We build hot forging presses, and our customers can no longer find people to feed them by hand. We want a floor-standing robot arm with a gripper, to be supplied with each press, that takes billets and forgings from die to die.

1. Volume is 400 a year. The price aim is USD 12,000 each, without the control cabinet.
2. It carries 25 kg on its tool face at 1,800 mm from the axis about which it swings.
3. The work is hot steel, standing upright, 55 to 65 mm across and up to 2 kg. The dies lie 300 to 1,000 mm above the floor, 1,500 mm from the swing axis.
4. The tool face stays within 1° of level everywhere, under full load.
5. It returns to a taught point within ±0.1 mm.
6. It swings through at least 270°, at 150°/s or more.
7. Arm and gripper weigh no more than 300 kg together, which is what our site hoists lift.
8. It stands on four M18 anchors on a 290 mm square. Existing tools fit six M8 threads and two opposite 8 mm dowels, all on a 95 mm circle.
9. The cabinet is bought separately. It has four servo outputs and takes 220 V three-phase, 7.33 kVA. Air is at 5 to 7 bar.
10. Protection is IP40. Scale and radiant heat come from the die.
11. If power or air fails, the arm stays where it is and the billet is not dropped.
12. Customers' fitters can change any motor and the back-up batteries with the arm on its anchors.
13. The maker should have machining, gear cutting, sheet metal work, welding, coating and assembly, and regular suppliers of castings, forgings, extrusions, stampings, plastic and rubber mouldings, heat treatment, bearings, drives and cable sets.

## Design

**What the press asks of the arm**

1. **Load cases.** The payload weighs 25 × 9.81 = 245 N. The worst pose for the shoulder is full reach. The second case is an arm driven onto its stops at peak torque, which sizes the linkage.

2. **Two equal links of 760 mm.** The shoulder (J2) stands 180 mm out from the swing axis (J1) and 502.6 mm up, and the tool axis lies 125 mm beyond the wrist. With the lower arm 12° above level and the forearm 8° below, the reach is 180 + 743 + 753 + 125 = 1,801 mm. Links of 700 mm would give 1,683 mm.

**Keeping the tool level with four servo outputs**

3. **Two parallelograms.** Swing, shoulder, elbow and tool rotation use all four outputs. A driven wrist would need a fifth, and its drive costs money. A column with level arms needs no linkage, but puts a long vertical slide in the scale. So a post on the turret, a rear rod, a rocker on the elbow and a front rod hold the wrist level. All long sides are 760 mm; the short sides are 293 mm behind and 178 mm in front.

4. **A limit at the top.** The front parallelogram goes flat with the forearm 38° above level. The controller stops at 25°, where the lever is 178 × sin 13° = 40 mm, and a buffer meets at 26.5°.

5. **Iron rods.** At its lowest the front rod lands on a curved polyurethane buffer on the elbow. J3's peak torque presses it with 1,029 / 0.104 = 9.9 kN. That bends the rod with about 890 N m on some 3,800 mm³, or 235 MPa. Ductile iron yields at 320; cast aluminium would bend.

**Torque, axis by axis**

6. **J2: 3 kW, 131:1.** The tool only translates, so its 125 mm offset drops out: the payload takes 245 × 1.496 = 367 N m. With the links I estimate 990 N m, and 1,058 with our gripper on top. The drive gives 9.55 × 131 × 0.85 = 1,063 N m. A 2 kW motor would give 713.

7. **No balancer.** A counterweight 0.4 m behind J2 that took half of the 990 N m would weigh 126 kg and break the 300 kg limit.

8. **Aluminium forearm.** Its casting weighs about 11 kg. In iron it would be some 18 kg heavier, about a metre from J2: 177 N m that J2 does not have. Turret and lower arm are ductile iron.

9. **J3: 2 kW, 141:1.** Payload, gripper and wrist take (25 + 4.6 + 11) × 9.81 × 0.76 = 303 N m of the reducer's 412. The rest is for the forearm, whose motor sits at the elbow.

10. **J1: 2 kW, 36.75 × 84/30 = 103:1.** This gives 175°/s at 3,000 rpm. Stretched out and loaded, I estimate 190 kg m². The peak of 1,670 N m brings that to 150°/s in 190 × 2.62 / 1,670 = 0.3 s.

11. **J4: 400 W, 50:1 strain wave.** It gives 1.27 × 50 × 0.7 = 44 N m, for a load inertia of 0.145 kg m². A 2 kg billet 167 mm out takes 0.056 of that.

12. **Bearings.** The reducers' own paired bearings carry the links. J1's see about 1.3 kN m of static tilt, which the supplier must confirm. Two 6205 carry the wrist, and matched angular-contact pairs the rocker and rods; their preload takes out their own play.

**Cables through a turning base**

13. **Hollow J1.** A motor on the axis would block the way, so it stands beside it and drives through gears. A fixed steel tube of 54 mm bore keeps grease from the cables, and a loose acetal liner turns with them. The bundle is clamped 930 mm apart, so 155° of swing twists it 167° per metre.

14. **Outside the turret** the bundle runs through clamps on bent steel brackets to a box on the forearm. A conduit with PTFE hoses goes on to the gripper.

**Holding hot billets**

15. **One fixed and one moving jaw**, both with toothed 120° vees, close 30 mm and take 50 to 70 mm. A twin-rod cylinder pushes with 720 N at 5 bar. At a friction of 0.4 the teeth hold 4 × 0.4 × 720 / (2 × cos 30°) = 665 N.

16. **Heat.** The moving jaw hangs on a carrier, which runs on a ball rail on top of the plate. A laminate block and a stainless shield between jaw and carrier slow the heat on its way to rail and cylinder. The fixed jaw is screwed straight to the aluminium plate that carries both, so their temperatures must be worked out before release, and that jaw insulated too if they pass their rated 150 °C.

17. **Failure.** The valve's spring shuts the jaws when power fails, and a check valve traps their air when the supply fails. Every motor has a spring-applied brake.

**Making 400 a year**

- Base, turret, lower arm, post and rods: sand-cast ductile iron. Forearm, wrist housing and rocker: sand-cast aluminium. Patterns are cheap at this volume, and cores give hollow links without welding. The shapes need 1.5° of draft and raised faces for machining. One rod casting serves twice.
- Pins, shafts, cable tube, spacers, caps and tool flange: turned; bearing seats ground.
- Centre wheel and pinion: hobbed and case-hardened.
- Jaws, jaw carrier and rod stop: milled from bar.
- Brackets, cover plates, tool plate, shims and valve box: laser cut, and bent where needed.
- Rod buffer: polyurethane moulded onto its steel back.
- Bought: motors, reducers, bearings, seals, cylinder, rail, valves, clamps, plugs and screws.

**Assembly**

1. Fit liner and cable tube to the base.
2. Build the J1 reducer and centre gear under the turret, lower it over the tube, and screw the carrier from below.
3. Fit the J1 motor, then the J2 reducer and motor.
4. Hoist on the lower arm; fit the rod buffer before the forearm hides its place.
5. Add the forearm with its reducer and motor, then rocker, post and rear rod.
6. Hinge on the wrist, then fit rod stop, front rod and J4 drive.
7. Fit tool flange and gripper, which is built on the bench.
8. Lay the cables with J1 at zero, then close clamps, connector plate and battery hatch.

For service, each motor draws out with its gear, and the J4 motor with its adapter. The brake goes too, so shoulder and elbow must be held first. The lower arm is stood upright at J2's zero, and a hardened 8 mm gauge pin, which must come with each arm but isn't in the model yet, is pushed through the turret's lug into the lower arm's. The forearm is folded down to the controller's limit and then, with its brake released, pressed the last 3° onto its buffer, where its own weight keeps it. Forearm, wrist and gripper then load the shoulder with about 70 N m. With a man of 100 kg leaning on the wrist, the pin takes (70 + 981 × 0.32) / 0.151 = 2.5 kN. Across the 6 mm between the lugs that bends it with about 15 N m, or 300 MPa, which hardened steel bears. If the shoulder's or elbow's motor is dead, a hoist must carry the arm there on a sling while the brake is released. Shoulder and elbow must also be drained of grease, as their gears' shafts leave the seals. The same pin finds each axis's zero again. The connector plate draws out 200 mm on its leads.

**Check against the brief**

- Price: not costed, so USD 12,000 isn't shown; quotes for drives and castings are needed first. The linkage in place of a fifth drive, sand castings, the shared 2 kW motor and the shared rod serve it.
- 25 kg at 1,800 mm: reach met, 1,801 mm, with the tool face about 390 mm above the floor. Torque to be tested; J2 has only about 5 N m over with the gripper counted on top. It must be worked out again with the resized rods, as each kilogram more on the front one takes 9.81 × 1.12 = 11 N m.
- Billets: met, 50 to 70 mm, and 2 kg against 665 N.
- Die heights: met. With the tool axis at 1,500 mm the jaw tips reach from below floor level to about 1,115 mm; with the jaws pointing outward at work there, they reach higher still.
- Level within 1°: to be tested. I estimate 0.6° at worst, with the forearm at its highest. Nothing adjusts it, so the pivot bores carry position tolerances of 0.05 to 0.1 mm.
- ±0.1 mm: to be tested.
- Swing: met as drawn, 310° at 175°/s; the resized stops must leave 270°.
- Mass: met as drawn, about 260 kg of 300; the resized stops, rod and post must stay within the rest.
- Anchors and tool face: met, with four 20 mm holes on a 290 mm square, and six M8 threads and two 8 mm holes on a 95 mm circle. The gripper's two locating pins are pressed into the flange, and must be pulled before another tool goes on.
- Cabinet and air: four drives at 220 V and jaws rated at 5 bar, met. The motors' ratings add up to 7.4 kW, so a working cycle's draw must be worked out against 7.33 kVA, then tested, and its accelerations cut if it goes over.
- IP40: to be tested. Scale and radiant heat: not shown; how hot the die makes wrist motor, hoses and conduit has to be worked out, and shields added where they pass their ratings.
- Power or air failure: brakes and check valve provided; to be tested.
- Service on the anchors: met, once the gauge pin is supplied. The batteries come out on their hatch, which four M4 screws hold. Gauge pin and fold buffer hold the arm while a motor is out; a dead shoulder or elbow motor also calls for a hoist.

**Weak spots, all still open**

- The buffers are not sized for a strike at full speed. The front rod then bends and is replaced; on its lower buffer the post's knee, more highly stressed, bends first. ISO 10218-1 asks stops to hold at full speed and load. Those of J1, J2 and J3 miss this, and must be resized before release: stroke and force of each buffer have to be worked out first, then lugs, rod and post for that force. J1's alone must take ½ × 190 × 3.05² = 884 J besides the motor's push, which may cost some of the 310° of swing. The model still has the stops, rod and post at their old sizes.
- With the front rod on its lower buffer, the post's knee is estimated at just under 300 of 320 MPa. That is too near for an estimate, so the knee must be thickened.
- J4 and the elbow's opening end on the controller's limits only. They need stops, or safe axis limits in the cabinet, which the buyer has yet to confirm.
- The gripper's conduit bends tightly at a full turn of J4, and wears sooner if every cycle goes there. Its bend must be checked against the maker's least radius, and the loop lengthened or J4's range cut if it is tighter.

design.py (build123d, millimetres) builds the pieces and their assembly, and ends with product, the parts list, where each made piece names the folder of its shop programs. Its other words: bodies: what moves as one, the first standing still; joins: how the copies of a body hold; joints: a tree, each at 0 in the pose drawn; stops: copies that meet at the end of a range; loops: pins that close a linkage; couples: gears, screws, belts and cables; order: each copy with the way it comes from, and how far; show: about six seconds of the product at work; stands: false if it is held, hung or bolted down; mounted: what a wall, door or bench holds; yearly: how many are made in a year; spec: the ratings, loads, sizes and flows of such a product; drives: what moves each axis; tools: tool points with their payload; harnesses: wires and cables with their ends, holds and runs, cut to length; tolerances: datums, sizes and fits that matter, by piece. Part 1 of 5:

FILE: design.py
"""Four-axis press tending robot: 25 kg at 1,800 mm, with two parallelograms that keep the flange level."""
import math
from functools import cache
from typing import NamedTuple

from build123d import *


# Links are drawn from the side: x along the link, y up, z outward from the middle plane of the arm.
LEVEL = Plane((0, 0, 0), x_dir=(1, 0, 0), z_dir=(0, 1, 0))
FLIP = Rot(180, 0, 0)
PIPE = 9.73  # ISO 7-1 pipe thread 1/8
PITCH = {3: 0.5, 4: 0.7, 5: 0.8, 6: 1, 8: 1.25, PIPE: 0.907, 10: 1.5, 12: 1.75}
CLEARANCE = {3: 3.4, 4: 4.5, 5: 5.5, 6: 6.6, 8: 9, 10: 11, 12: 13.5}
CAP_HEAD = {3: (5.5, 2.5), 4: (7, 3), 5: (8.5, 4), 6: (10, 5), 8: (13, 6), 10: (16, 8), 12: (18, 10)}  # ISO 4762: head, key
DRAFT = 1.5
LEAD_IN = 0.5
PILOT_PLAY = 0.03
BEARING_GRIP, BEARING_PLAY = 0.01, 0.015  # M7 in housings; g5 on pins and shafts, which slide in by hand
ZERO_PIN = 8  # each axis is at zero where a gauge pin enters the holes or notches of both its links
DOWEL_SEAT, DIAMOND_PLAY, DIAMOND_LAND = 11, 0.05, 1.6  # a diamond pin beside a round dowel takes up about +-0.1 of their distance
DIAMOND_SHANK, DIAMOND_HOLE = (8.02, 10.5), {20: 8, 30: 6}  # shank 8 p6; the hole for the head, by the pin's length
BUFFER, BUFFER_BACK = (40, 30, 12), 4
BEARINGS = {"6815": (75, 95, 10), "7004": (20, 42, 12), "7006": (30, 55, 13), "6205": (25, 52, 15)}


class Holes(NamedTuple):
    """Like holes in one face, whose normal points out of the metal."""
    face: Plane
    points: list
    d: float
    depth: float
    kind: str = "drill"
    through: bool = False
    sunk: tuple = (0, 0)  # counterbore: diameter, depth
    way: float = 0  # the tap drill runs on to this depth


def tapped(face, points, size, depth, through=False):
    return Holes(face, points, size, depth, "tap", through)


def grease_port(face, way, points=((0, 0),)):
    """A short Rp 1/8 thread for a taper plug, and the way behind it."""
    return Holes(face, points, PIPE, 10, "tap", way=way)


def buffer_tap(seat):
    return tapped(seat, [(0, 0)], 6, 10)


def zero_hole(face, at, depth, through=False):
    return Holes(face, [at], ZERO_PIN, depth, "ream", through)


def zero_notch(face, r, angle, depth=8):
    return Holes(face, [polar(r, angle)], ZERO_PIN, depth, "notch")


def passing(face, points, size, depth, sunk=0):
    return Holes(face, points, CLEARANCE[size], depth, "drill", True, (math.ceil(CAP_HEAD[size][0] * 1.1), sunk))


def bored(face, d, depth, points=((0, 0),), through=False):
    return Holes(face, points, d, depth, "bore", through)


def above(z, x=0, y=0):
    return Plane((x, y, z), x_dir=(1, 0, 0), z_dir=(0, 0, 1))


def below(z, x=0, y=0):
    return Plane((x, y, z), x_dir=(1, 0, 0), z_dir=(0, 0, -1))


def within(frame, plane):
    return Plane(frame.location * plane.location)


def polar(r, angle):
    return r * math.cos(math.radians(angle)), r * math.sin(math.radians(angle))


def circle_of(count, d, start=0):
    return [polar(d / 2, start + 360 * k / count) for k in range(count)]


def corners(w, h, x=0, y=0):
    return [(x + i * w / 2, y + j * h / 2) for i, j in ((1, 1), (-1, 1), (-1, -1), (1, -1))]


def clusters(*spots):
    return [polar(r, post + angle) for post in (0, 120, 240) for r, angle in spots]


# ---- Axes and pose
SHOULDER_AT = (180, 502.6)
ARM = 760
FLANGE_OUT, FLANGE_DOWN = 125, 165
REAR_PIN, FRONT_PIN = (-269, 115), (140, 110)
FORE_STOP, DROP_STOP, FOLD_STOP = 26.5, -85, -65  # buffers meet: the forearm's highest and lowest rise above level, and J3 from square
POST_PIN = (SHOULDER_AT[0] + REAR_PIN[0], SHOULDER_AT[1] + REAR_PIN[1])
BASE_TURN, LOWER_RISE, FORE_RISE, TOOL_TURN = 45, 44, -36, 46
SEAM, SEAM_GAP = 48, 2  # reducer faces of turret and forearm; the lower arm's skirts run beside them


# ---- Two-stage cycloidal reducers: z = 0 is the carrier's face, the motor lies toward -z
class Reducer(NamedTuple):
    flange_d: float
    flange_front: float
    spigot_d: float
    carrier_d: float
    nose: float
    race: float  # width of a main bearing
    discs: float  # room for the two discs
    pins: int
    pin_circle: float
    pin_d: float
    throw: float
    cam_d: float
    posts: tuple  # inner and outer radius
    bore: float
    module: float
    sun: int
    planet: int
    case_screws: tuple  # count, circle, size
    output: list

    @property
    def length(self):
        return self.nose + 2 * self.race + self.discs

    @property
    def seat(self):
        return self.length - SPIGOT

    @property
    def crank_circle(self):
        return self.module * (self.sun + self.planet)

    @property
    def ratio(self):
        return 1 + self.pins * self.planet / self.sun

    @property
    def ring(self):
        return circle_of(*self.case_screws[:2], 180 / self.case_screws[0])


SPIGOT, PLANET_W, POST_ANGLE, CARRIER_PILOT = 6, 8, 26, 2
GEAR_BORE = SPIGOT + PLANET_W + 4  # the bore for a spigot runs on past the crank gears
RV1 = Reducer(250, 10, 212, 184, 20, 15, 26, 52, 200, 5, 1.3, 32, (50, 86), 71, 1.75, 48, 33, (14, 233, 10), clusters((71, -17), (71, 0), (71, 17)))
RV2 = Reducer(244, 33, 200, 170, 14, 13, 24, 40, 184, 6, 1.5, 34, (41, 78), 34, 2, 12, 39, (12, 226, 10), clusters((68, -17), (68, 0), (68, 17), (49, 0)))
RV3 = Reducer(190, 28, 156, 130, 13, 12, 21, 40, 142, 5, 1.2, 28, (32, 59), 28, 1.5, 12, 42, (16, 175, 8), clusters((49, -14), (49, 14)))
CASE_HOLES = {n: passing(above(-r.flange_front), r.ring, r.case_screws[2], r.seat - r.flange_front) for n, r in ((1, RV1), (2, RV2), (3, RV3))}
CARRIER_TAPS = {n: tapped(above(0), r.output, 12, 24) for n, r in ((1, RV1), (2, RV2), (3, RV3))}
REDUCERS = {1: RV1, 2: RV2, 3: RV3}


# ---- Servo motors: z = 0 is the flange face, the shaft points to +z, the sockets to +x
class Motor(NamedTuple):
    square: float
    body: float
    flange: float
    pilot: tuple  # diameter, height
    circle: float
    screw: int
    shaft: tuple  # diameter, length from the face
    key: float
    tip_screw: int
    cap: tuple  # encoder: diameter, length
    brake: float
    socket: int  # thread of the plugs' coupling nuts, pitch 1


MOTOR_2KW = Motor(130, 176, 14, (110, 6), 145, 8, (22, 57), 6, 6, (86, 46), 36, 23)
MOTOR_3KW = MOTOR_2KW._replace(body=200)
MOTOR_400W = Motor(60, 122, 8, (50, 3), 70, 4, (14, 30), 5, 5, (56, 28), 24, 12)
SOCKET_H, SOCKET_THREAD, POWER_SOCKET_IN = 14, 6, 44
PLUG_RISE, PLUG_TAIL, PLUG_D, WRIST_PLUG = 62, 56, 28, (28, 19)

# ---- Base: x forward, z up
FOOT, FOOT_T, FOOT_R, ANCHORS = 350, 22, 30, 290
J1_FACE, BASE_ROOF = 190, 166
BASE_DRUM = [(150, 0), (150, FOOT_T), (139, FOOT_T, 8), (136, 100, 300), (129, 165, 6), (118, 166, 2), (117, 172, 2), (106, 174, 3), (104, J1_FACE + CARRIER_PILOT)]
BASE_ROOM = [(112, -1), (112, 20), (126, 34, 10), (124, 100), (118, 148, 15), (96, BASE_ROOF, 15)]
BOX_BACK, BOX_W, BOX_H, BOX_WALL = -235, 214, 157, 10
BOX_REAR = Plane((BOX_BACK, 0, 82), x_dir=(0, -1, 0), z_dir=(-1, 0, 0))
BOX_SIDE = Plane((-172, -BOX_W / 2 - 2, 88), x_dir=(1, 0, 0), z_dir=(0, -1, 0))
REAR_OPENING, REAR_PLATE, REAR_SCREWS = (178, 112), (204, 142), corners(190, 128)
SIDE_OPENING, SIDE_PLATE, SIDE_SCREWS = (72, 80), (94, 102), corners(82, 90)
PLATE_T, HATCH_T, GASKET_T, GASKET_SQUEEZE = 6, 4, 1.5, 0.25
SERVICE_REACH = 200  # the connector plate can be drawn out so far on its leads
EARTH_BOSS, EARTH_BOSS_R = within(BOX_REAR, above(-30, -74, 38)), 8
CLAMP_SEAT, CLAMP_PAD, J1_CLAMP_SCREWS = within(BOX_REAR, above(-54, -2, -22)), (30, 60, 18), ((0, -20), (0, 20))  # a rib on the box's floor takes the harness clamp, just inside the opening
STOP_TOP, STOP_TURN, STOP_RADII, J1_ZERO_R = 232, 156.5, (130, 163, 200), 154
STOP_ROOT_R, STOP_ROOF = 8, [(-219, BOX_H - BOX_WALL), (-196, 133), (-60, 133), (-60, BOX_H - BOX_WALL)]  # the roof thickens under the stop, and runs into the drum
DRAIN_R, DRAIN_D, DRAIN_SEAL = 71, 6, (12, 1.6)  # J1's grease leaves at the bottom, through carrier and base; an O-ring 8 x 2 lies between them
DRAIN_PORT = Plane((0, 106.5, J1_FACE - 8), x_dir=(1, 0, 0), z_dir=(0, 1, 0))
TUBE_D, TUBE_BORE, TUBE_TOP = 62, 54, 346
TUBE_NOSE = (57.5, 8)  # DIN 3760 lead-in for the lip seal: diameter at the tip, length
TUBE_FLANGE = (98, 9, 5.2)  # diameter, and depth of its two faces
TUBE_SEAT = J1_FACE - TUBE_FLANGE[1] - 0.5
# The liner turns freely in the tube, and its collar is shut in between tube and base. Its boot grips the harness, which takes both along
LINER_D, LINER_BORE, LINER_COLLAR, LINER_PLAY, LINER_ENDS, BOOT_BORE = TUBE_BORE - 0.4, 45, (63, 4), 0.5, (BASE_ROOF - 2, TUBE_TOP + 2), 26.5
TUBE_HOLES = passing(above(-TUBE_FLANGE[2]), circle_of(4, 84, 45), 5, TUBE_FLANGE[1] - TUBE_FLANGE[2])
BASE_HOLES = {
    "pilot": bored(above(J1_FACE + CARRIER_PILOT), RV1.carrier_d, CARRIER_PILOT),
    "tube seat": bored(above(J1_FACE), TUBE_FLANGE[0], TUBE_FLANGE[1] + 0.5),
    "liner collar": bored(above(TUBE_SEAT), LINER_COLLAR[0] + 1, LINER_COLLAR[1] + LINER_PLAY),
    "cable way": bored(above(TUBE_SEAT - LINER_COLLAR[1] - LINER_PLAY), TUBE_BORE + 1, 11, through=True),
    "tube": tapped(above(TUBE_SEAT), TUBE_HOLES.points, 5, 8),
    "carrier": passing(below(BASE_ROOF), RV1.output, 12, J1_FACE - BASE_ROOF, 2),
    "anchors": Holes(above(FOOT_T), corners(ANCHORS, ANCHORS), 20, FOOT_T, "drill", True, (38, 2)),
    "dowels": Holes(below(0), corners(180, 320), 10, FOOT_T, "ream", True),
    "rear": tapped(BOX_REAR, REAR_SCREWS, 5, 11),
    "side": tapped(BOX_SIDE, SIDE_SCREWS, 4, 7),
    "earth": tapped(EARTH_BOSS, [(0, 0)], 5, 8.5),
    "clamp": tapped(CLAMP_SEAT, J1_CLAMP_SCREWS, 6, 12),
    "drain": Holes(above(J1_FACE), [(0, DRAIN_R)], DRAIN_D, 8, sunk=DRAIN_SEAL),
    "drain port": grease_port(DRAIN_PORT, 39),
    "zero": zero_hole(above(STOP_TOP), (-J1_ZERO_R, 0), 14),
}
SOCKET_AT, SOCKET_CUT = (-14, 32), (112, 35)  # size 24 B heavy-duty housing: four M4 on 130 x 32
SOCKET_HOLES, INSERT_BACK = passing(above(4), corners(130, 32), 4, 4), 12
INSERT, INSERTS = (52, 34), {"power": -28, "signal": 28}  # an earthed wall stands between the two
AIR_AT, AIR_BACK, EARTH_AT = (74, 30), 14, (60, -30)
EARTH_WASHER = (5.3, 10, 0.6)
PLATE_HOLES = {
    "corners": passing(above(PLATE_T), REAR_SCREWS, 5, PLATE_T),
    "socket": tapped(above(PLATE_T), corners(130, 32, *SOCKET_AT), 4, PLATE_T, True),
    "air": Holes(above(PLATE_T), [AIR_AT], 12.5, PLATE_T, "drill", True),
    "earth": tapped(above(PLATE_T), [EARTH_AT], 5, PLATE_T, True),
}
BOARD, BOARD_SCREWS, BOARD_LIFT = (66, 74, 1.6), corners(56, 64), 8
CELL_ROWS, CELL_PEG = (18.5, 0), (23.2, 6, 2.6)  # AA holders: x, y and diameter of their pegs
STANDOFF_TAP = tapped(above(BOARD_LIFT), [(0, 0)], 3, 5.5)
HATCH_HOLES = {"corners": passing(above(HATCH_T), SIDE_SCREWS, 4, HATCH_T), "board": tapped(below(0), BOARD_SCREWS, 3, HATCH_T, True)}

# ---- Turret: origin on the floor under J1
# J1 is filled until grease shows at the deck's second port. Warm, it rises 21 in the motor's well, whose air leaves by a relief valve at 0.1 bar
TURRET_FOOT, DECK, DECK_T = J1_FACE + RV1.seat, 340, 13
TURRET_DRUM = [(146, 284), (144, 296, 15), (137, 308, 15), (134, DECK, 12)]
WHEEL_AT, WHEEL_W, WHEEL_BORE, CENTRE_JOURNAL, CENTRE_BEARING_AT = 296, 14, 80, 75, 314
CENTRE_FLOAT, TUBE_SEAL_SEAT = 0.5, 9  # the centre gear stands on its lower bearing; the upper one has end float, and the lip seal stands clear of it
CENTRE_SHOULDER = CENTRE_BEARING_AT + BEARINGS["6815"][2] + CENTRE_FLOAT
TUBE_SEAL_BACK = CENTRE_SHOULDER + TUBE_SEAL_SEAT
TURRET_ROOM = [(103, TURRET_FOOT - 1), (103, 289), (122, 296, 4), (122, DECK - DECK_T, 12), (64, DECK - DECK_T, 4), (58, CENTRE_BEARING_AT - 1)]
WHEEL_TEETH, PINION_TEETH, J1_MODULE = 84, 30, 2
WHEEL_HOLES = passing(above(WHEEL_W), circle_of(6, 96), 5, WHEEL_W, 5.5)
CENTRE_TAPS = tapped(above(WHEEL_AT), WHEEL_HOLES.points, 5, 10, True)
J1_MOTOR_TURN, J1_PAD, J1_PAD_T, J1_NECK_R, J1_WELL = 120, 376, 24, 50, (37, 291)
J1_MOTOR_AT = polar(J1_MODULE * (WHEEL_TEETH + PINION_TEETH) / 2, J1_MOTOR_TURN)
J1_SEAT = Plane(LEVEL.location * Pos(*J1_MOTOR_AT, J1_PAD) * Rot(0, 0, 180))
PINION_END, PINION_W, PINION_WELL, SLEEVE_D, SHAFT_SHOULDER = J1_PAD - WHEEL_AT + 1, 16, (32, 23), 40, 7
HUB_R, CHEEK_BACK, J2_PAD = 133, -55, -32
CHEEK_ROOM = [(60, -13), (117, -13, 10), (118, 14, 6), (96, 23, 3), (97, SEAM + 3)]
CHEEK_RECESS = [(114, CHEEK_BACK - 1), (112, J2_PAD + 3, 6), (93, J2_PAD + 3)]
WALL_Z = (22, 46)
WALL = [(-114, 325), (100, 325), (100, 558), (-114, 558, 90)]
WALL_ARCH = [(-55, DECK - 4), (58, DECK - 4), (58, 385, 15), (11, 420, 15), (11, 499, 28), (-55, 499, 28)]
CHEEK_FOOT = [(64, 300), (130, 281), (192, 281, 8), (196, 380), (180, 460), (64, 450)]
CHEEK_POCKETS = [[(148, 297, 8), (178, 297, 8), (180, 358, 8), (148, 360, 8)], [(78, 349, 6), (136, 349, 6), (136, 371, 6), (108, 384, 30), (78, 409, 5)]]
EYE_LUG, J2_ZERO_R = [(-27, 124), (27, 124), (16, 168, 4), (-16, 168, 4)], 151
LEDGE = [(-95, 40), (-95, 97), (-146, 97, 3), (-146, 82, 3), (-120, 40)]  # round the shoulder axis
LEDGE_TURN = 68.3  # the front ledge mirrors the rear one about this line
J1_LUG = [(150, 290), (150, 197, 4), (195, 197, 4), (195, 290)]
J1_HAUNCH = [(16, STOP_TOP + 4), (32, 283)]  # half thickness and height: the lug thickens toward its root
J1_LUG_T, J1_BUFFER_AT = 30, (172, 216)
POST_FACE, POST_Y, POST_PAD = 156, 303, (98, 68)
POST_SCREWS = corners(58, 42, 0, POST_Y)
POST_DOWEL, POST_DOWELS = (12, 30), [(-32, POST_Y), (32, POST_Y)]  # hardened: they keep the post from turning on its screws
POST_DOWEL_GRIP, POST_DOWEL_HOLE = 0.02, POST_DOWEL[1] / 2 + 1  # they are pressed into the turret; depth of their holes
TURRET_SHELF_SCREWS = [(-88, 438), (-88, 408)]
TURRET_TIE = Pos(-108, -2, DECK + 2) * Rot(0, 0, 90)
STAND_FOOT, STAND_SCREWS = Pos(58, 107, DECK + 2) * Rot(0, 0, -90), [(26, 22), (41, 22)]
DECK_CLIP, CLIP_BORE, CLIP_EYE, CLIP_TAIL = Pos(27, 56, DECK + 2), 19, (19, 11.5), 2  # it keeps the arm's cables off the turning J1 loop
LEDGE_SEATS = [Plane(Pos(*SHOULDER_AT) * turn * Pos(-124, 97) * Rot(side * DRAFT, 0, 0) * Pos(0, 0, side * 29) * Rot(-90, 0, 0)) for turn, side in ((Rot(0, 0, 0), 1), (Rot(0, 0, 2 * LEDGE_TURN) * FLIP, -1))]
TIE_SCREWS = [(-8, 0), (8, 0)]
TURRET_HOLES = {
    "J1 spigot": bored(within(LEVEL, below(TURRET_FOOT)), RV1.spigot_d, GEAR_BORE),
    "J1 case": tapped(within(LEVEL, below(TURRET_FOOT)), RV1.ring, 10, 18),
    "centre bearing": bored(within(LEVEL, below(CENTRE_BEARING_AT - 1)), 95 - BEARING_GRIP, CENTRE_SHOULDER - CENTRE_BEARING_AT + 1),
    "tube seal": bored(within(LEVEL, below(CENTRE_SHOULDER)), 85, TUBE_SEAL_SEAT),
    "tube": bored(within(LEVEL, below(TUBE_SEAL_BACK)), TUBE_D + 4, DECK - TUBE_SEAL_BACK, through=True),
    "J1 pilot": bored(J1_SEAT, MOTOR_2KW.pilot[0], 7),
    "J1 motor": tapped(J1_SEAT, circle_of(4, MOTOR_2KW.circle, 45), 8, 14),
    "J2 spigot": bored(above(SEAM, *SHOULDER_AT), RV2.spigot_d, GEAR_BORE),
    "J2 case": tapped(above(SEAM, *SHOULDER_AT), RV2.ring, 10, 18),
    "J2 pilot": bored(below(J2_PAD, *SHOULDER_AT), MOTOR_3KW.pilot[0], 7),
    "J2 seal": bored(below(J2_PAD + 7, *SHOULDER_AT), 62, 9),
    "J2 shaft": bored(below(J2_PAD + 16, *SHOULDER_AT), 50, 3, through=True),
    "J2 motor": tapped(below(J2_PAD, *SHOULDER_AT), circle_of(4, MOTOR_3KW.circle, 45), 8, 13),
    "J1 zero": zero_hole(within(LEVEL, below(TURRET_FOOT + 1)), (-J1_ZERO_R, 0), 12, True),
    "J2 zero": zero_hole(above(8, *SHOULDER_AT), (0, J2_ZERO_R), 16, True),
    "post": tapped(above(POST_FACE), POST_SCREWS, 8, 18),
    "post dowels": Holes(above(POST_FACE), POST_DOWELS, POST_DOWEL[0] - POST_DOWEL_GRIP, POST_DOWEL_HOLE, "ream"),
    "shelf": tapped(above(SEAM), TURRET_SHELF_SCREWS, 6, 12),
    "J1 buffers": tapped(above(J1_LUG_T / 2), [J1_BUFFER_AT], 6, J1_LUG_T, True),
    "rear buffer": buffer_tap(LEDGE_SEATS[0]),
    "front buffer": buffer_tap(LEDGE_SEATS[1]),
    "J1 grease": grease_port(within(LEVEL, above(DECK)), DECK_T + 1, [(-62, -78), (62, -78)]),  # inlet and overflow
    "J1 relief": grease_port(within(J1_SEAT, Plane.ZY.offset(MOTOR_2KW.square / 2 + 1)), 32, [(-14, 0)]),
    "J2 grease": grease_port(below(J2_PAD, *SHOULDER_AT), 20, [(0, -78), (78, 0)]),
    "tie": tapped(Plane(LEVEL.location * TURRET_TIE), TIE_SCREWS, 5, 8),
    "stand": tapped(Plane(LEVEL.location * STAND_FOOT), STAND_SCREWS, 6, 9),
    "clip": tapped(Plane(LEVEL.location * DECK_CLIP), [(0, 0)], 5, 9.5),
}

# ---- Lower arm: origin on J2
ELBOW_R, WAIST, WAIST_BLEND = 106, 158, 760
SKIRT, HUB_FACE, RECESS_FLOOR, ELBOW_FACE, LOWER_PARTING = SEAM + SEAM_GAP, 158, 130, 125, 95
J2_FACE, J3_FACE, SEAT_DEPTH = SEAM + RV2.seat, SEAM + RV3.seat, 4
LOWER_OUTSIDE = [(900, ELBOW_FACE - 1.5), (660, ELBOW_FACE - 1.5, 150), (490, 172, 600), (270, 172, 900), (140, HUB_FACE, 400), (-150, HUB_FACE)]
LOWER_BEVEL = (27, 10)
LOWER_SCOOP = [(128, 44, 116), (190, 62, 84), (260, 74, 69), (330, 78, 65), (400, 78, 65), (470, 77, 65), (540, 72, 67), (600, 61, 74), (660, 42, 100)]  # x, inner face, its half width
LOWER_ROOM = [(141, 92, 60, 150), (200, 79, 71, 156), (270, 73, 82, 163), (350, 73, 84, 165), (430, 73, 84, 165), (510, 73, 81, 157), (580, 73, 72, 140), (652, 79, 56, 121)]  # x, half width, z0, z1
LOWER_ROOM_ENDS, LOWER_HUB_WALLS = [(108, 97, 58, 150), (680, 83, 56, 114)], (137, 106)  # the hollow runs on round both hubs, to walls of these radii
LOWER_WINDOWS, LOWER_WINDOW = (275, 515), (96, 42)
RECESS, RECESS_SEAT = [(100, RECESS_FLOOR, 6), (108, HUB_FACE - 1, 5), (118, HUB_FACE + 1)], 176  # the floor is machined over this diameter
J2_LUG = [(138, -7, 4), (175, -64, 4), (190, -56, 4), (202, 0, 60), (190, 56, 4), (175, 64, 4), (138, 7, 4)]
STRIKER = (120, -84)  # the forearm's pad for the fold buffer, whose seat lies parallel to it when they meet
FOLD_SEAT = Pos(ARM, 0) * Rot(0, 0, FOLD_STOP - 90) * Pos(STRIKER[0], STRIKER[1] + 2 - BUFFER[2])
J3_LUG = [*[(*tuple((FOLD_SEAT * Pos(x, 0)).position)[:2], 3) for x in (26, -26)], (635, 74, 4), (588, 74, 4)]
SKIRT_PLAY, OUTLET_TURN, OUTLET_Z = 3, -60, 109
ELBOW_POCKET, ELBOW_POCKETS = (71, 93, 51, 109), (0, 120, 240)  # radii, half angle and floor of the pockets between three ribs, one of which holds the grease way
# A milled land on the front of the elbow hub carries the rod buffer, over all the angles at which the front rod can come down on the hub
LAND_R, LAND_TURN, LAND_HALF, LAND_FOOT = 112, -36, 34, 88  # radius, middle and half of its angle, inner edge
LAND_SCREW_TURNS = (-8, 24)  # from the land's middle
LAND = Pos(ARM, 0, OUTLET_Z) * Rot(0, 0, LAND_TURN)
*LAND_SCREWS, LAND_PORT = [Plane(Rot(0, 0, angle) * Plane.YZ.offset(LAND_R).location) for angle in (*LAND_SCREW_TURNS, OUTLET_TURN - LAND_TURN)]
J3_OUTLET = Plane(LAND * LAND_PORT.location)
LUG_ROOT, LUG_TIP = LOWER_PARTING - 6, 14
BRACKET_PADS, BRACKET_SCREWS = [(216, 174), (554, 164)], [(0, -22), (0, 22)]  # x, z
SHAFT_SCREWS = circle_of(6, 122, 30)
CARRIER_SEAL = (54, 1.6)  # an O-ring 50 x 2 keeps the grease from the carriers' screw holes
LOWER_HOLES = {
    "J2 skirt": Holes(below(SKIRT), [(0, 0)], RV2.flange_d + 2 * SKIRT_PLAY, 37),
    "J3 skirt": Holes(below(SKIRT, ARM), [(0, 0)], RV3.flange_d + 2 * SKIRT_PLAY, 34),
    "J2 seat": bored(below(J2_FACE - CARRIER_PILOT - SEAT_DEPTH), RV2.spigot_d + 8, SEAT_DEPTH),
    "J3 seat": bored(below(J3_FACE - CARRIER_PILOT - SEAT_DEPTH, ARM), RV3.spigot_d + 8, SEAT_DEPTH),
    "J2 pilot": bored(below(J2_FACE - CARRIER_PILOT), RV2.carrier_d, CARRIER_PILOT),
    "J3 pilot": bored(below(J3_FACE - CARRIER_PILOT, ARM), RV3.carrier_d, CARRIER_PILOT),
    "J2 seal": bored(below(J2_FACE), *CARRIER_SEAL),
    "J3 seal": bored(below(J3_FACE, ARM), *CARRIER_SEAL),
    "J2 carrier": Holes(above(RECESS_FLOOR), RV2.output, CLEARANCE[12], RECESS_FLOOR - J2_FACE, "drill", True, (22, 1)),  # spot faces, kept free of paint
    "J3 carrier": passing(above(ELBOW_FACE, ARM), RV3.output, 12, ELBOW_FACE - J3_FACE, 12.5),
    "J2 grease": grease_port(above(RECESS_FLOOR), RECESS_FLOOR - J2_FACE),
    "J3 grease": grease_port(J3_OUTLET, LAND_R - 13),
    "J3 grease way": Holes(below(J3_FACE, ARM), [polar(16, -OUTLET_TURN)], 8, OUTLET_Z - J3_FACE),
    "J2 zero": zero_hole(below(LUG_TIP), (J2_ZERO_R, 0), 14),
    "J3 zero": zero_notch(below(SKIRT, ARM), ELBOW_R, 0),
    "shaft pilot": bored(above(ELBOW_FACE, ARM), 40, 6),
    "shaft": tapped(above(ELBOW_FACE, ARM), SHAFT_SCREWS, 8, 15),
    "buffer": buffer_tap(Plane(FOLD_SEAT * Pos(0, 0, LUG_ROOT) * Rot(-DRAFT, 0, 0) * Pos(0, 0, -58) * Rot(-90, 0, 0))),
    **{f"land {k}": tapped(Plane(LAND * seat.location), [(0, 0)], 6, 13) for k, seat in enumerate(LAND_SCREWS)},
    **{f"bracket {k}": tapped(above(z, x), BRACKET_SCREWS, 8, 10) for k, (x, z) in enumerate(BRACKET_PADS)},
}

# ---- Forearm: origin on J3
J3_PAD, J3_PAD_BLEND, FORE_WALL = -60, 5, 5
FORE_HUB = [(84, -53), (94, -47), (102, -32), (ELBOW_R, 0)]
FORE_ROOM = [(40, -40), (62, -40), (67, -35), (69, 16), (75, 26), (76, SEAM + 3)]
FORE_HUB_WALL = [(84, -60), (84, -34, 6), (77, -26, 6), (77, 8, 6), (98, 16, 5), (98, 60)]  # between the gear room and the hollow of the arm
FORE_ROWS = [(40, 93, 46, 20), (160, 73, 46, 19), (280, 60, 44, 18), (400, 51, 42, 17), (520, 44, 39, 16), (640, 38, 36, 15), (ARM, 33, 33, 14)]  # x, half height, half width, bevel
FORE_WINDOWS, FORE_WINDOW = (235, 510), (56, 26)
BARREL_R, BARREL_END, BARREL_CROWN, BARREL_BLEND = 43, 55, 400, 8
MAST_PAD, MAST_SCREWS = 108, [(-10, -18), (-10, 18)]
TRAY_PAD, TRAY_SCREWS = 80, [(175, 0), (315, 0)]
ELBOW_TIE, FORE_PAD, SADDLE_SEAT = below(-50, 150, -10), (44, 30), within(LEVEL, above(50, 492))
STOP_SEAT, STOP_PAD, STOP_WALL, STOP_SCREWS = above(45, 408, 4), (36, 54), 17, [(-7.5, 13), (7.5, 13)]
J3_PORTS = [Plane((*polar(ELBOW_R + 1, angle), 0), x_dir=(0, 0, 1), z_dir=(*polar(1, angle), 0)) for angle in (180, 260)]  # vent and inlet; the grease leaves through the lower arm
FORE_HOLES = {
    "spigot": bored(above(SEAM), RV3.spigot_d, GEAR_BORE),
    "case": tapped(above(SEAM), RV3.ring, 8, 24),
    "pilot": bored(below(J3_PAD), MOTOR_2KW.pilot[0], 7),
    "seal": bored(below(J3_PAD + 7), 62, 9),
    "shaft": bored(below(J3_PAD + 16), 50, 4, through=True),
    "motor": tapped(below(J3_PAD), circle_of(4, MOTOR_2KW.circle, 45), 8, 18),
    "near bearing": bored(above(BARREL_END, ARM), 52 - BEARING_GRIP, 22),
    "far bearing": bored(below(-BARREL_END, ARM), 52 - BEARING_GRIP, 22),
    "barrel": bored(above(BARREL_END - 22, ARM), 44, 2 * BARREL_END - 44, through=True),
    "mast": tapped(LEVEL.offset(MAST_PAD), MAST_SCREWS, 6, 14),
    "tray": tapped(LEVEL.offset(TRAY_PAD), TRAY_SCREWS, 5, 10),
    "rod stop": tapped(STOP_SEAT, STOP_SCREWS, 6, STOP_WALL, True),
    "saddle": tapped(SADDLE_SEAT, [(0, 0)], 5, 11, True),
    "zero": zero_notch(above(SEAM), ELBOW_R, 90),
    "tie": tapped(ELBOW_TIE, TIE_SCREWS, 5, 10, True),
    **{f"grease {k}": grease_port(port, 40) for k, port in enumerate(J3_PORTS)},
}

# ---- Post, rocker, rods and their pins
LINK_IN, EYE_W, EYE_R, ROD_GAP = POST_FACE, 30, 34, 2
LINK_OUT, LINK_MID, LINK_T, PANEL = LINK_IN + EYE_W, LINK_IN + EYE_W / 2, 26, 6
REAR_ROD_MID, FRONT_ROD_MID = LINK_MID - EYE_W - ROD_GAP, LINK_MID - 2 * EYE_W - ROD_GAP
ROD_EYE_R, ROD_W, ROD_T, ROD_LIP = 35, 38, 20, 4
ROD_BLEND, ROD_RIM, ROD_WEB = 250, 6.5, 5
PIN_D, PIN_FLANGE, PIN_SEAT, PIN_SCREWS = 30, (64, 6), 20, circle_of(4, 52)
PIN_HOLES = passing(above(PIN_FLANGE[1]), PIN_SCREWS, 5, PIN_FLANGE[1])
PIN_RELIEF, PIN_THREAD, COVER_T, COVER_POCKET = 2, 8.5, 11, (38, 9)
COVER_HOLES = passing(above(COVER_T), PIN_SCREWS, 5, COVER_T, 5.5)
ROD_ENDS = [(0, 0), (ARM, 0)]
ROD_HOLES = {
    "near seats": bored(above(EYE_W / 2), 42 - BEARING_GRIP, (EYE_W - ROD_LIP) / 2, ROD_ENDS),
    "far seats": bored(below(-EYE_W / 2), 42 - BEARING_GRIP, (EYE_W - ROD_LIP) / 2, ROD_ENDS),
    "lips": bored(above(ROD_LIP / 2), 36, ROD_LIP, ROD_ENDS, True),
    "near covers": tapped(above(EYE_W / 2), [(x + end, y) for end, _ in ROD_ENDS for x, y in PIN_SCREWS], 5, 9),
    "far covers": tapped(below(-EYE_W / 2), [(x + end, y) for end, _ in ROD_ENDS for x, y in PIN_SCREWS], 5, 9),
}
# The post holds the rear rod when the front rod lies on a buffer, so its knee runs into the foot at full thickness
POST_BAR = [(-112, 600), (-112, 284, 52), (-50, 284, 12), (-44, 270, 8), (46, 270, 8), (46, 336, 8), (-64, 336, 24), (-64, 600)]
POST_FOOT_T, POST_RAMP, POST_FACING = 24, (-52, -40), (84, 58)  # the ramp leads down from the bar to the foot; the facing lies under the foot
POST_HOLES = {
    "eye": bored(above(LINK_OUT, *POST_PIN), PIN_D, EYE_W, through=True),
    "pin": tapped(above(LINK_OUT, *POST_PIN), PIN_SCREWS, 5, 12),
    "foot": passing(above(LINK_IN + POST_FOOT_T), POST_SCREWS, 8, POST_FOOT_T, 8),
    "dowels": Holes(below(LINK_IN), [(x, -y) for x, y in POST_DOWELS], POST_DOWEL[0], POST_DOWEL_HOLE, "ream"),
}
ROCKER_HUB_R, ROCKER_IN, SPOKE_W, BOW_W, BOW_TOP = 62, 140, 40, 34, (-50, 150)
SPOKE_RIB = (30, ROCKER_IN + 2)  # width and inner face of a rib behind the front spoke, for the rod's push when it lies on its stop
ROCKER_CAP, ROCKER_CAP_SCREWS = (90, 9), circle_of(4, 74, 45)
ROCKER_BEARING_AT, ROCKER_SLEEVE = 150, 5
CAP_GAP = 0.4  # the cap's spigot clamps the outer rings before its flange seats
ROCKER_CAP_HOLES = passing(above(ROCKER_CAP[1]), ROCKER_CAP_SCREWS, 5, ROCKER_CAP[1], 5)
SHAFT_FLANGE = (144, 12)
SHAFT_HOLES = passing(above(SHAFT_FLANGE[1]), SHAFT_SCREWS, 8, SHAFT_FLANGE[1], 8)
ROCKER_HOLES = {
    "seat": bored(above(LINK_OUT), 55 - BEARING_GRIP, LINK_OUT - ROCKER_BEARING_AT),
    "shoulder": bored(above(ROCKER_BEARING_AT), 48, 3, through=True),
    "seal": bored(below(ROCKER_IN), 52, 7),
    "rear eye": bored(above(LINK_OUT, *REAR_PIN), PIN_D, EYE_W, through=True),
    "front eye": bored(above(LINK_OUT, *FRONT_PIN), PIN_D, 2 * EYE_W, through=True),
    "pins": tapped(above(LINK_OUT), [(x + u, y + v) for u, v in (REAR_PIN, FRONT_PIN) for x, y in PIN_SCREWS], 5, 12),
    "cap": tapped(above(LINK_OUT), ROCKER_CAP_SCREWS, 5, 12),
}
# The front rod lands on a buffer beside the forearm, 12 degrees before the dead centre of its parallelogram.
# J3's peak torque presses it there with 5.1 kN; it springs back from 7.7 kN, and bends beyond that. The bracket: x outward from its seat, y up
ROD_STOP_TOP = round(Vector(*FRONT_PIN).rotate(Axis.Z, -FORE_STOP).Y - ROD_W / 2 - BUFFER[2] - STOP_SEAT.origin.Y, 1)
ROD_STOP, ROD_STOP_W, ROD_STOP_T = [(0, -24, 1), (86, -16, 2), (86, ROD_STOP_TOP, 1), (14, ROD_STOP_TOP, 7), (14, 24, 2), (0, 24, 1)], 30, 14
ROD_STOP_HOLES = {
    "foot": passing(Plane((ROD_STOP_T, 0, 0), x_dir=(0, 0, -1), z_dir=(1, 0, 0)), STOP_SCREWS, 6, ROD_STOP_T),
    "buffer": tapped(within(LEVEL, above(ROD_STOP_TOP, FRONT_ROD_MID - STOP_SEAT.origin.Z)), [(0, 0)], 6, 20, True),
}
# At the forearm's lowest the same rod lands on the rod buffer, which is curved about J3, so that the rod meets it squarely at any angle of J2.
# It is polyurethane of 90 Shore A, moulded onto a phosphated and primed steel back. Wells in it leave its two screws and the grease plug free
ROD_BUFFER_R = round(Vector(*FRONT_PIN).rotate(Axis.Z, -DROP_STOP).Y - ROD_W / 2, 1)
ROD_BUFFER_HALF, ROD_BUFFER_W, ROD_BUFFER_ROUND, ROD_BUFFER_WELL = LAND_HALF - 2, 26, 1.5, 15
BACK_T, BACK_HOLE = 5, 13.5
BACK_SCREWS = [Holes(seat.offset(BACK_T), [(0, 0)], CLEARANCE[6], BACK_T, "countersink", True, (BACK_HOLE, 0)) for seat in LAND_SCREWS]
BACK_PORT = Holes(LAND_PORT.offset(BACK_T), [(0, 0)], BACK_HOLE, BACK_T, "drill", True)

# ---- Wrist: origin on its pivot
EAR_R, EAR_IN, EAR_OUT, HORN_OUT = 45, 60, 88, FRONT_ROD_MID - EYE_W / 2 - ROD_GAP
WRIST_FOOT, WRIST_FLOOR, J4_PAD = -83, -80, -52  # underside as cast and as machined; the motor's face
WRIST_PLATE = [(-10, -54, 3), (12, WRIST_FOOT), (158, WRIST_FOOT), (158, -54, 4)]
HORN = [(-26, -30), (14, WRIST_FOOT), (158, WRIST_FOOT), (158, 100), (112, 118), (78, 72, 60), (10, 30)]
HORN_WINDOW = [(47, -29, 6), (120, -29, 6), (120, 78, 8), (47, 14, 6)]
FAR_CHEEK = [(-26, -30), (14, WRIST_FOOT), (158, WRIST_FOOT), (158, -48, 6), (22, 34)]
WRIST_POCKET = [(0, -50), (16, -72, 5), (60, -72, 5), (62, -50)]  # in the floor, under the forearm's barrel
J4_AXIS = within(LEVEL, above(0, FLANGE_OUT))
J4_BOSS_R, J4_BOSS_TOP, J4_FLANGE, J4_BEARING_D, J4_SPIGOT, J4_LENGTH = 60, -54, (107, 20), 86, 67, 52
ADAPTER_D, ADAPTER_T, ADAPTER_PILOT = 90, 9, 62  # the motor lifts out on its adapter, with the wave generator on its shaft
ADAPTER_SEAT = J4_PAD - ADAPTER_T
J4_ZERO = (58, 150)  # radius and angle
ADAPTER_SPIGOT, ADAPTER_GROOVE = 7.5, (58.8, -5.4, -2.8)  # for an O-ring 58 x 2
J4_PORTS = [Plane(J4_AXIS.location * Pos(0, 0, -71) * Rot(0, 0, angle) * Plane.YZ.offset(J4_BOSS_R).location) for angle in (-36, 36)]  # grease inlet and overflow
ADAPTER_HOLES = {
    "housing": passing(above(ADAPTER_T), corners(74, 27), 4, ADAPTER_T),
    "motor": tapped(above(ADAPTER_T), circle_of(4, MOTOR_400W.circle, 45), 4, ADAPTER_T, True),
}
J4_CASE_HOLES = passing(below(-J4_FLANGE[1]), circle_of(10, 96, 18), 5, J4_FLANGE[1])
J4_OUTPUT_TAPS = tapped(below(-J4_LENGTH), circle_of(8, 42, 22.5), 8, 12)
TRUNNION_FLANGE, TRUNNION_D = (88, 8), 32
SHIM_T = 0.5  # picked from 0.2 to 0.8 to set the end play of the wrist's bearings
TRUNNION_HOLES = passing(above(TRUNNION_FLANGE[1]), circle_of(4, 64), 5, TRUNNION_FLANGE[1], 4)
WRIST_HOLES = {
    "near ear": bored(above(EAR_OUT), TRUNNION_D, EAR_OUT - EAR_IN, through=True),
    "far ear": bored(below(-EAR_OUT), TRUNNION_D, EAR_OUT - EAR_IN, through=True),
    "near cap": tapped(above(EAR_OUT), TRUNNION_HOLES.points, 5, 14),
    "far cap": tapped(below(-EAR_OUT), TRUNNION_HOLES.points, 5, 14),
    "horn": bored(above(HORN_OUT, *FRONT_PIN), PIN_D, EYE_W, through=True),
    "pin": tapped(below(HORN_OUT - EYE_W, *FRONT_PIN), PIN_SCREWS, 5, 12),
    "spigot": bored(within(J4_AXIS, below(WRIST_FLOOR)), J4_SPIGOT, 5),
    "case": tapped(within(J4_AXIS, below(WRIST_FLOOR)), J4_CASE_HOLES.points, 5, 12),
    "pilot": bored(J4_AXIS.offset(ADAPTER_SEAT), ADAPTER_PILOT, ADAPTER_SEAT - WRIST_FLOOR - 5, through=True),
    "recess": Holes(J4_AXIS.offset(J4_BOSS_TOP), [(0, 0)], ADAPTER_D + 1, J4_BOSS_TOP - ADAPTER_SEAT),
    "adapter": tapped(J4_AXIS.offset(ADAPTER_SEAT), ADAPTER_HOLES["housing"].points, 4, 9),
    "zero": zero_hole(within(J4_AXIS, below(WRIST_FLOOR)), polar(J4_ZERO[0], -J4_ZERO[1]), 14),
    **{f"grease {k}": grease_port(port, 13) for k, port in enumerate(J4_PORTS)},
    **{f"grease way {k}": Holes(port, [(0, 0)], 4, J4_BOSS_R - ADAPTER_PILOT / 2, "drill", True) for k, port in enumerate(J4_PORTS)},
}
FLANGE_D, FLANGE_H, FLANGE_RIM, FLANGE_WELL, J4_OUTPUT_D = 112, FLANGE_DOWN + WRIST_FLOOR - J4_LENGTH, 25, (74, 13), 62  # the well takes the screw heads and saves weight
FLANGE_HOLES = {
    "tool": tapped(below(0), circle_of(6, 95), 8, 15),
    "dowels": Holes(below(0), circle_of(2, 95, 90), 8, 12, "ream"),
    "output": passing(below(FLANGE_WELL[1]), J4_OUTPUT_TAPS.points, 8, FLANGE_H - FLANGE_WELL[1]),
    "zero": zero_notch(below(0), J4_ZERO[0], -J4_ZERO[1], FLANGE_RIM + 1),
}

# ---- Gripper: origin on top of its plate, x toward the work. It is built on the bench, and comes off its adapter by four screws
# It takes upright billets and forgings of 50 to 70 across, and of 2.5 kg at most within J4's 0.145 kg m2. Its teeth hold 660 N at 5 bar and a friction of 0.4.
TOOL_ADAPTER_D, TOOL_ADAPTER_T, TOOL_SCREWS = 128, 10, corners(24, 110)
TOOL_ADAPTER_HOLES = {
    "flange": Holes(below(0), FLANGE_HOLES["tool"].points, 9, TOOL_ADAPTER_T, "countersink", True, (18, 0)),
    "dowel": Holes(below(0), FLANGE_HOLES["dowels"].points[:1], 8, TOOL_ADAPTER_T, "ream", True),
    "diamond pin": Holes(below(0), FLANGE_HOLES["dowels"].points[1:], DIAMOND_HOLE[30], TOOL_ADAPTER_T, "ream", True),  # smaller than the shank, which it shuts in
    "gripper": tapped(below(0), TOOL_SCREWS, 6, TOOL_ADAPTER_T, True),
}
TONGUE_W = 60
TOOL_PLATE = [(-66, -61, 6), (42, -61, 20), (68, -TONGUE_W / 2, 12), (219, -TONGUE_W / 2, 6), (219, TONGUE_W / 2, 6), (68, TONGUE_W / 2, 12), (42, 61, 20), (-42, 61, 6), (-52, 65, 4), (-66, 65, 4)]
TOOL_T, TIE_SLOT, TIE_SLOT_W = 12, [(-59, 43), (-59, 57)], 6  # the slot takes the stainless tie that holds the conduit
CYLINDER, CYLINDER_BACK, BORES_APART, PISTON_D, PISTON_ROD_D, STROKE = (112, 96, 42), -56, 46, 32, 16, 30
YOKE_AT, YOKE_T, PISTON_AT, PISTON_T = 60, 16, 14, 14
YOKE_FACE = Plane((YOKE_AT + YOKE_T, 0, -TOOL_T - CYLINDER[2] / 2), x_dir=(0, 1, 0), z_dir=(1, 0, 0))
# The moving jaw hangs on a carrier, which reaches round the plate to a size 15 ball rail on top, away from the heat. The rail takes the grip's 45 N m, of 100 allowed.
# The yoke pushes on a crowned button and pulls on two loose shoulder screws, so that the cylinder's rods bear no side load.
RAIL, RAIL_AT, CARRIAGE = (92, 15, 12.5), 111, (57, 34, 24)  # length, width, height above the plate
BUTTON, SHOULDER_SCREW = (12, 1.5, 6, 8), (8, 16, 6, 11)  # diameter and length: of head and shank; of shoulder and thread (ISO 7379)
BUTTON_GRIP = 0.02
CARRIER, CARRIER_FOOT, CARRIER_STEP, CARRIER_T = (84, 87, 36), -19, 10, 14  # y from the rods' axes, z from its back
CARRIER_WINDOW, WINDOW_TOP = (TONGUE_W + 8, 40, 6.5), CARRIAGE[2] - YOKE_FACE.origin.Z
JAW_SCREWS, JAW_SCREW_DROP = [(-14, 0), (14, 0)], 5
INSULATOR, SHIELD, SHIELD_DROP = (48, 28, 12), (94, 52, 1), 12  # they keep the work's heat from carrier, rods, seals and hoses

JAW_W, JAW_H, JAW_GAP, MOVING_JAW_T, FIXED_JAW_T, FIXED_JAW_AT = 48, 88, 12, 24, 28, 217  # the tips are the tool's lowest part
JAW_FACE, JAW_STEP, VEE_W, VEE_SLOPE, VEE_RELIEF = 44, 10, 44, math.tan(math.radians(30)), 10
VEE_DEPTH, TOOTH_PITCH, TOOTH_DEPTH = VEE_W / 2 * VEE_SLOPE, 4, 1.4
SHUT_PORT, OPEN_PORT = (Plane((x, side * CYLINDER[1] / 2, -TOOL_T - 14), x_dir=(0, 0, -1), z_dir=(0, side, 0)) for x, side in ((-40, 1), (28, -1)))
FITTING, LOCK_VALVE = Plane.YZ.offset(18).shift_origin((18, 0, 12)), (22, 38, 22)  # the push-in fittings point down
LOCK_PORTS, SHUT_TAP = {"shut": 13, "pilot": 0, "through": -13}, tapped(SHUT_PORT, [(0, 0)], PIPE, 8)
SENSOR, SENSOR_AT = (44, 4, 4), (CYLINDER_BACK, CYLINDER[1] / 2 - 2, -TOOL_T - 35)
CYLINDER_HOLES = passing(below(-TOOL_T - CYLINDER[2]), [(-22, 0), (24, 0), (44, 39), (44, -39)], 6, CYLINDER[2], 6.5)
CYLINDER_DOWELS = Holes(above(-TOOL_T), [(-22, 39), (-22, -39)], 8, 11, "ream")
YOKE_TAPS = tapped(YOKE_FACE, [(-33, 0), (33, 0)], SHOULDER_SCREW[2], 12)
RAIL_TAPS, CARRIAGE_TAPS = tapped(below(0), [(-30, 0), (30, 0)], 5, 7), tapped(above(CARRIAGE[2]), corners(26, 26), 4, 6)
CARRIER_HOLES = {
    "jaw": tapped(above(CARRIER_T, 0, -JAW_SCREW_DROP), JAW_SCREWS, 8, CARRIER_T, True),
    "shoulder screws": passing(above(CARRIER_T), YOKE_TAPS.points, SHOULDER_SCREW[0], CARRIER_T),
    "button": Holes(below(0), [(0, 0)], BUTTON[2], CARRIER_T, "ream", True),
    "carriage": passing(within(LEVEL, above(CARRIER_FOOT + CARRIER[1], 0, -CARRIER[2] / 2)), CARRIAGE_TAPS.points, 4, CARRIER_FOOT + CARRIER[1] - WINDOW_TOP),
}
MOVING_JAW_HOLES = passing(Plane((MOVING_JAW_T - JAW_STEP, 0, JAW_H - CYLINDER[2] / 2 - JAW_SCREW_DROP), x_dir=(0, 1, 0), z_dir=(1, 0, 0)), JAW_SCREWS, 8, MOVING_JAW_T - JAW_STEP, 6)
FIXED_JAW_HOLES = {"plate": tapped(above(JAW_H), [(9, -15), (9, 15)], 8, 16), "dowel": Holes(above(JAW_H), [(7.5, 0)], 8, 11, "ream")}
INSULATOR_HOLES, SHIELD_HOLES = (passing(above(t), JAW_SCREWS, 8, t) for t in (INSULATOR[2], SHIELD[2]))
TOOL_HOLES = {
    "adapter": passing(below(-TOOL_T), TOOL_SCREWS, 6, TOOL_T),
    "flange dowel": Holes(below(-TOOL_T), TOOL_ADAPTER_HOLES["dowel"].points, 8, TOOL_T, "ream", True),
    "diamond pin": Holes(below(-TOOL_T), TOOL_ADAPTER_HOLES["diamond pin"].points, DIAMOND_HOLE[30], TOOL_T, "ream", True),
    "cylinder": tapped(below(-TOOL_T), CYLINDER_HOLES.points, 6, TOOL_T, True),
    "rail": passing(below(-TOOL_T, RAIL_AT), RAIL_TAPS.points, 5, TOOL_T, 5.5),
    "jaw": passing(below(-TOOL_T), [(FIXED_JAW_AT - x, y) for x, y in FIXED_JAW_HOLES["plate"].points], 8, TOOL_T),
    "dowels": Holes(below(-TOOL_T), CYLINDER_DOWELS.points + [(FIXED_JAW_AT - x, y) for x, y in FIXED_JAW_HOLES["dowel"].points], 8, TOOL_T, "ream", True),
}


# ---- Turned pieces: outside and bore as (diameter, z), both with z rising
class Turned(NamedTuple):
    outside: list
    inside: list = []
    groove: tuple = ()  # diameter, from, to
    thread: tuple = ()  # diameter, pitch, from, to


class TabWasher(NamedTuple):
    """DIN 5406: it locks a slotted nut to a slot in the shaft's thread."""
    thread: float
    face: float
    d: float
    t: float
    slot: tuple  # width, depth, length
    nut: tuple  # DIN 981: diameter, height


MB4, MB6 = TabWasher(20, 26, 36, 1, (4, 2, PIN_THREAD), (32, 6)), TabWasher(30, 38, 48, 1.25, (5, 2.5, 9), (45, 7))


def stepped(start, *steps, bore=False):
    """A flank through (diameter, up to z) steps, with a lead-in on every edge that stands out."""
    way, flank = 2 * LEAD_IN * (1 if bore else -1), []
    for k, (d, end) in enumerate(steps):
        opens, closes = (d > 0 and (not 0 <= n < len(steps) or (steps[n][0] - d) * way > 1.5) for n in (k - 1, k + 1))
        flank += [(d + way, start), (d, start + LEAD_IN)] if opens else [(d, start)]
        flank += [(d, end - LEAD_IN), (d + way, end)] if closes else [(d, end)]
        start = end
    return flank


def rod_pin(grip):
    shoulder = -grip - ROD_GAP - 1
    seat = shoulder - EYE_W + 4
    tip = seat - PIN_RELIEF - PIN_THREAD
    return Turned(stepped(tip, (PIN_SEAT, seat - 1), (PIN_SEAT - BEARING_PLAY, shoulder), (26, -grip), (PIN_D - PILOT_PLAY, 0), PIN_FLANGE), [],
                  (PIN_SEAT - 1.6, seat - PIN_RELIEF, seat), (PIN_SEAT, 1, tip, seat - PIN_RELIEF))


PIN, LONG_PIN = rod_pin(EYE_W), rod_pin(2 * EYE_W)
ROD_COVER = Turned([(42 - 2 * PILOT_PLAY, -0.8), (42 - 2 * PILOT_PLAY, 0), *stepped(0, (PIN_FLANGE[0], COVER_T))], stepped(-0.8, COVER_POCKET, (0, COVER_T), bore=True))
SHAFT_SEAT, SHAFT_JOURNAL, SEAL_LAND = ROCKER_BEARING_AT - ELBOW_FACE, 30 - BEARING_PLAY, 38
ROCKER_SHAFT = Turned(stepped(-5, (40 - PILOT_PLAY, 0), SHAFT_FLANGE, (SEAL_LAND, SHAFT_SEAT), (SHAFT_JOURNAL, SHAFT_SEAT + 30), (30, SHAFT_SEAT + 40)), [],
                      (27.6, SHAFT_SEAT + 29, SHAFT_SEAT + 32), (30, 1.5, SHAFT_SEAT + 32, SHAFT_SEAT + 40))
SLEEVE = Turned(stepped(0, (54.8, ROCKER_SLEEVE)), stepped(0, (48, ROCKER_SLEEVE), bore=True))
# The inner spacers are ground to the measured width of the rod's lip and of the sleeve: the nuts tighten on a solid stack, and the matched pairs keep their light preload
ROD_SPACER, ROCKER_SPACER = (Turned(stepped(0, (d, width)), stepped(0, (bore, width), bore=True)) for bore, d, width in ((20.2, 27, ROD_LIP), (30.2, 38, ROCKER_SLEEVE)))
HUB_CAP = Turned(stepped(-5 - CAP_GAP, (55 - 2 * PILOT_PLAY, 0), ROCKER_CAP), stepped(-5 - CAP_GAP, (50, 6), (0, ROCKER_CAP[1]), bore=True), (52.6, -3.8, -1.8))
TRUNNION_NECK, TRUNNION_SEAT = BARREL_END - 7 - EAR_OUT - SHIM_T, 25 - BEARING_PLAY
TRUNNION = Turned(stepped(TRUNNION_NECK - 16, (TRUNNION_SEAT, TRUNNION_NECK), (TRUNNION_D - PILOT_PLAY, 0), TRUNNION_FLANGE))
TRUNNION_CORE = Holes(below(TRUNNION.outside[0][1]), [(0, 0)], 16, 54)  # drilled out for weight
DUST_RING = Turned(stepped(0, (2 * BARREL_R - 2, EAR_IN - BARREL_END - 0.4)), stepped(0, (TRUNNION_D + 0.3, EAR_IN - BARREL_END - 0.4), bore=True))
CABLE_TUBE = Turned(stepped(-TUBE_FLANGE[1], (TUBE_FLANGE[0] - 0.2, -TUBE_FLANGE[2]), (RV1.bore - 0.1, 12), (TUBE_D, TUBE_TOP - J1_FACE))[:-2] + [(TUBE_D, TUBE_TOP - J1_FACE - TUBE_NOSE[1]), (TUBE_NOSE[0], TUBE_TOP - J1_FACE)],
                    stepped(-TUBE_FLANGE[1], (TUBE_BORE, TUBE_TOP - J1_FACE), bore=True), (RV1.bore - 3.2, 5, 8))
LINER = Turned(stepped(LINER_ENDS[0], (LINER_D, TUBE_SEAT - LINER_PLAY - LINER_COLLAR[1]), (LINER_COLLAR[0], TUBE_SEAT - LINER_PLAY), (LINER_D, LINER_ENDS[1])),
               [(LINER_BORE + 5, LINER_ENDS[0]), (LINER_BORE + 2, LINER_ENDS[0] + 2), (LINER_BORE, LINER_ENDS[0] + 7), (LINER_BORE, LINER_ENDS[1] - 1), (LINER_BORE + 2, LINER_ENDS[1])])
WHEEL = Turned(stepped(0, (J1_MODULE * (WHEEL_TEETH + 2), WHEEL_W)), stepped(0, (WHEEL_BORE, WHEEL_W), bore=True))
PINION = Turned(stepped(SHAFT_SHOULDER, (SLEEVE_D, PINION_END - PINION_W), (J1_MODULE * (PINION_TEETH + 2), PINION_END)),
                stepped(SHAFT_SHOULDER, (MOTOR_2KW.shaft[0], PINION_END - PINION_WELL[1]), (PINION_WELL[0], PINION_END), bore=True))
BACKLASH, KEY_PROUD = 0.12, 2.8  # DIN 6885 keyway
TOOL_FLANGE = Turned(stepped(0, (FLANGE_D, FLANGE_RIM), (76, FLANGE_H + 1.5)), stepped(0, FLANGE_WELL, (24, FLANGE_H), (J4_OUTPUT_D, FLANGE_H + 1.5), bore=True))
ADAPTER = Turned(stepped(-ADAPTER_SPIGOT, (ADAPTER_PILOT - PILOT_PLAY, 0), (ADAPTER_D, ADAPTER_T)), stepped(-ADAPTER_SPIGOT, (MOTOR_400W.pilot[0], ADAPTER_T), bore=True), ADAPTER_GROOVE)
TOOL_ADAPTER = Turned(stepped(0, (TOOL_ADAPTER_D, TOOL_ADAPTER_T)), stepped(0, (FLANGE_WELL[0], TOOL_ADAPTER_T), bore=True))
END_WASHER = (30, 4)


# ---- Sheet metal: a strip bent along a path in x and z (the middle of the sheet), as wide as it is in y
class Strip(NamedTuple):
    path: list
    width: float
    t: float
    holes: list
    radius: float = 1  # inside the bends, in thicknesses
    corner: float = 0  # radius at the two ends


class Clamp(NamedTuple):
    """One half of a DIN 3015-1 pipe clamp; its bore is a little under the bundle's size."""
    length: float
    height: float
    screws: tuple
    bore: float


CLAMP, J1_CLAMP, CLAMP_W = Clamp(71, 29, ((0, -26), (0, 26)), 33.7), Clamp(59, 21, J1_CLAMP_SCREWS, 26.9), 30  # groups 5 and 4
CLAMP_PLATE_T = 3
WASHER, BONDED_SEAL = (6.4, 12, 1.6), (6.7, 10, 1)  # for M6: bore, outside, thickness
NUTS = {4: (7, 3.2, 5), 6: (10, 5.2, 7)}  # with nylon insert: across flats, height of the hexagon and in all
CLINCH_HOLE = 5.4
BRACKET_REACH, BRACKET_RISE = 78, 32
ARM_BRACKET = Strip([(-15, 2), (24, 2), (50, BRACKET_RISE - 2), (BRACKET_REACH + 17, BRACKET_RISE - 2)], 72, 4,
                    [passing(above(4), BRACKET_SCREWS, 8, 4), passing(above(BRACKET_RISE, BRACKET_REACH), CLAMP.screws, 6, 4)], corner=6)
MAST = Strip([(-22, 2), (14, 2), (14, 200)], 72, 4,
             [passing(above(4), MAST_SCREWS, 6, 4), passing(Plane((16, 0, 164), x_dir=(0, 1, 0), z_dir=(1, 0, 0)), CLAMP.screws, 6, 4)], corner=6)
SHELF_AT = (-33, 388)  # the middle of the shelf's width and its top, on the turret's wall
SHELF = Strip([(-62, 2), (2, 2), (2, 80)], 142, 4,
              [passing(above(4), [(SHELF_AT[1] - y, x - SHELF_AT[0]) for x, y in TURRET_SHELF_SCREWS], 6, 4), passing(Plane((0, 33, 61), x_dir=(0, 0, 1), z_dir=(-1, 0, 0)), CLAMP.screws, 6, 4)], corner=6)
SHELF_TAB, SHELF_NOTCH = 46, 14
TIE_POST = Strip([(-16, 2), (25, 2), (25, 70)], 24, 4, [passing(above(4), TIE_SCREWS, 5, 4), Holes(Plane.YZ.offset(27), [(0, 54)], 8, 4, "drill", True)])
# The clamp stand holds the turret's end of the J1 loop, between the two motors
STAND_CLAMP_AT, STAND_FLAG = (-8, 108), (44, 30)
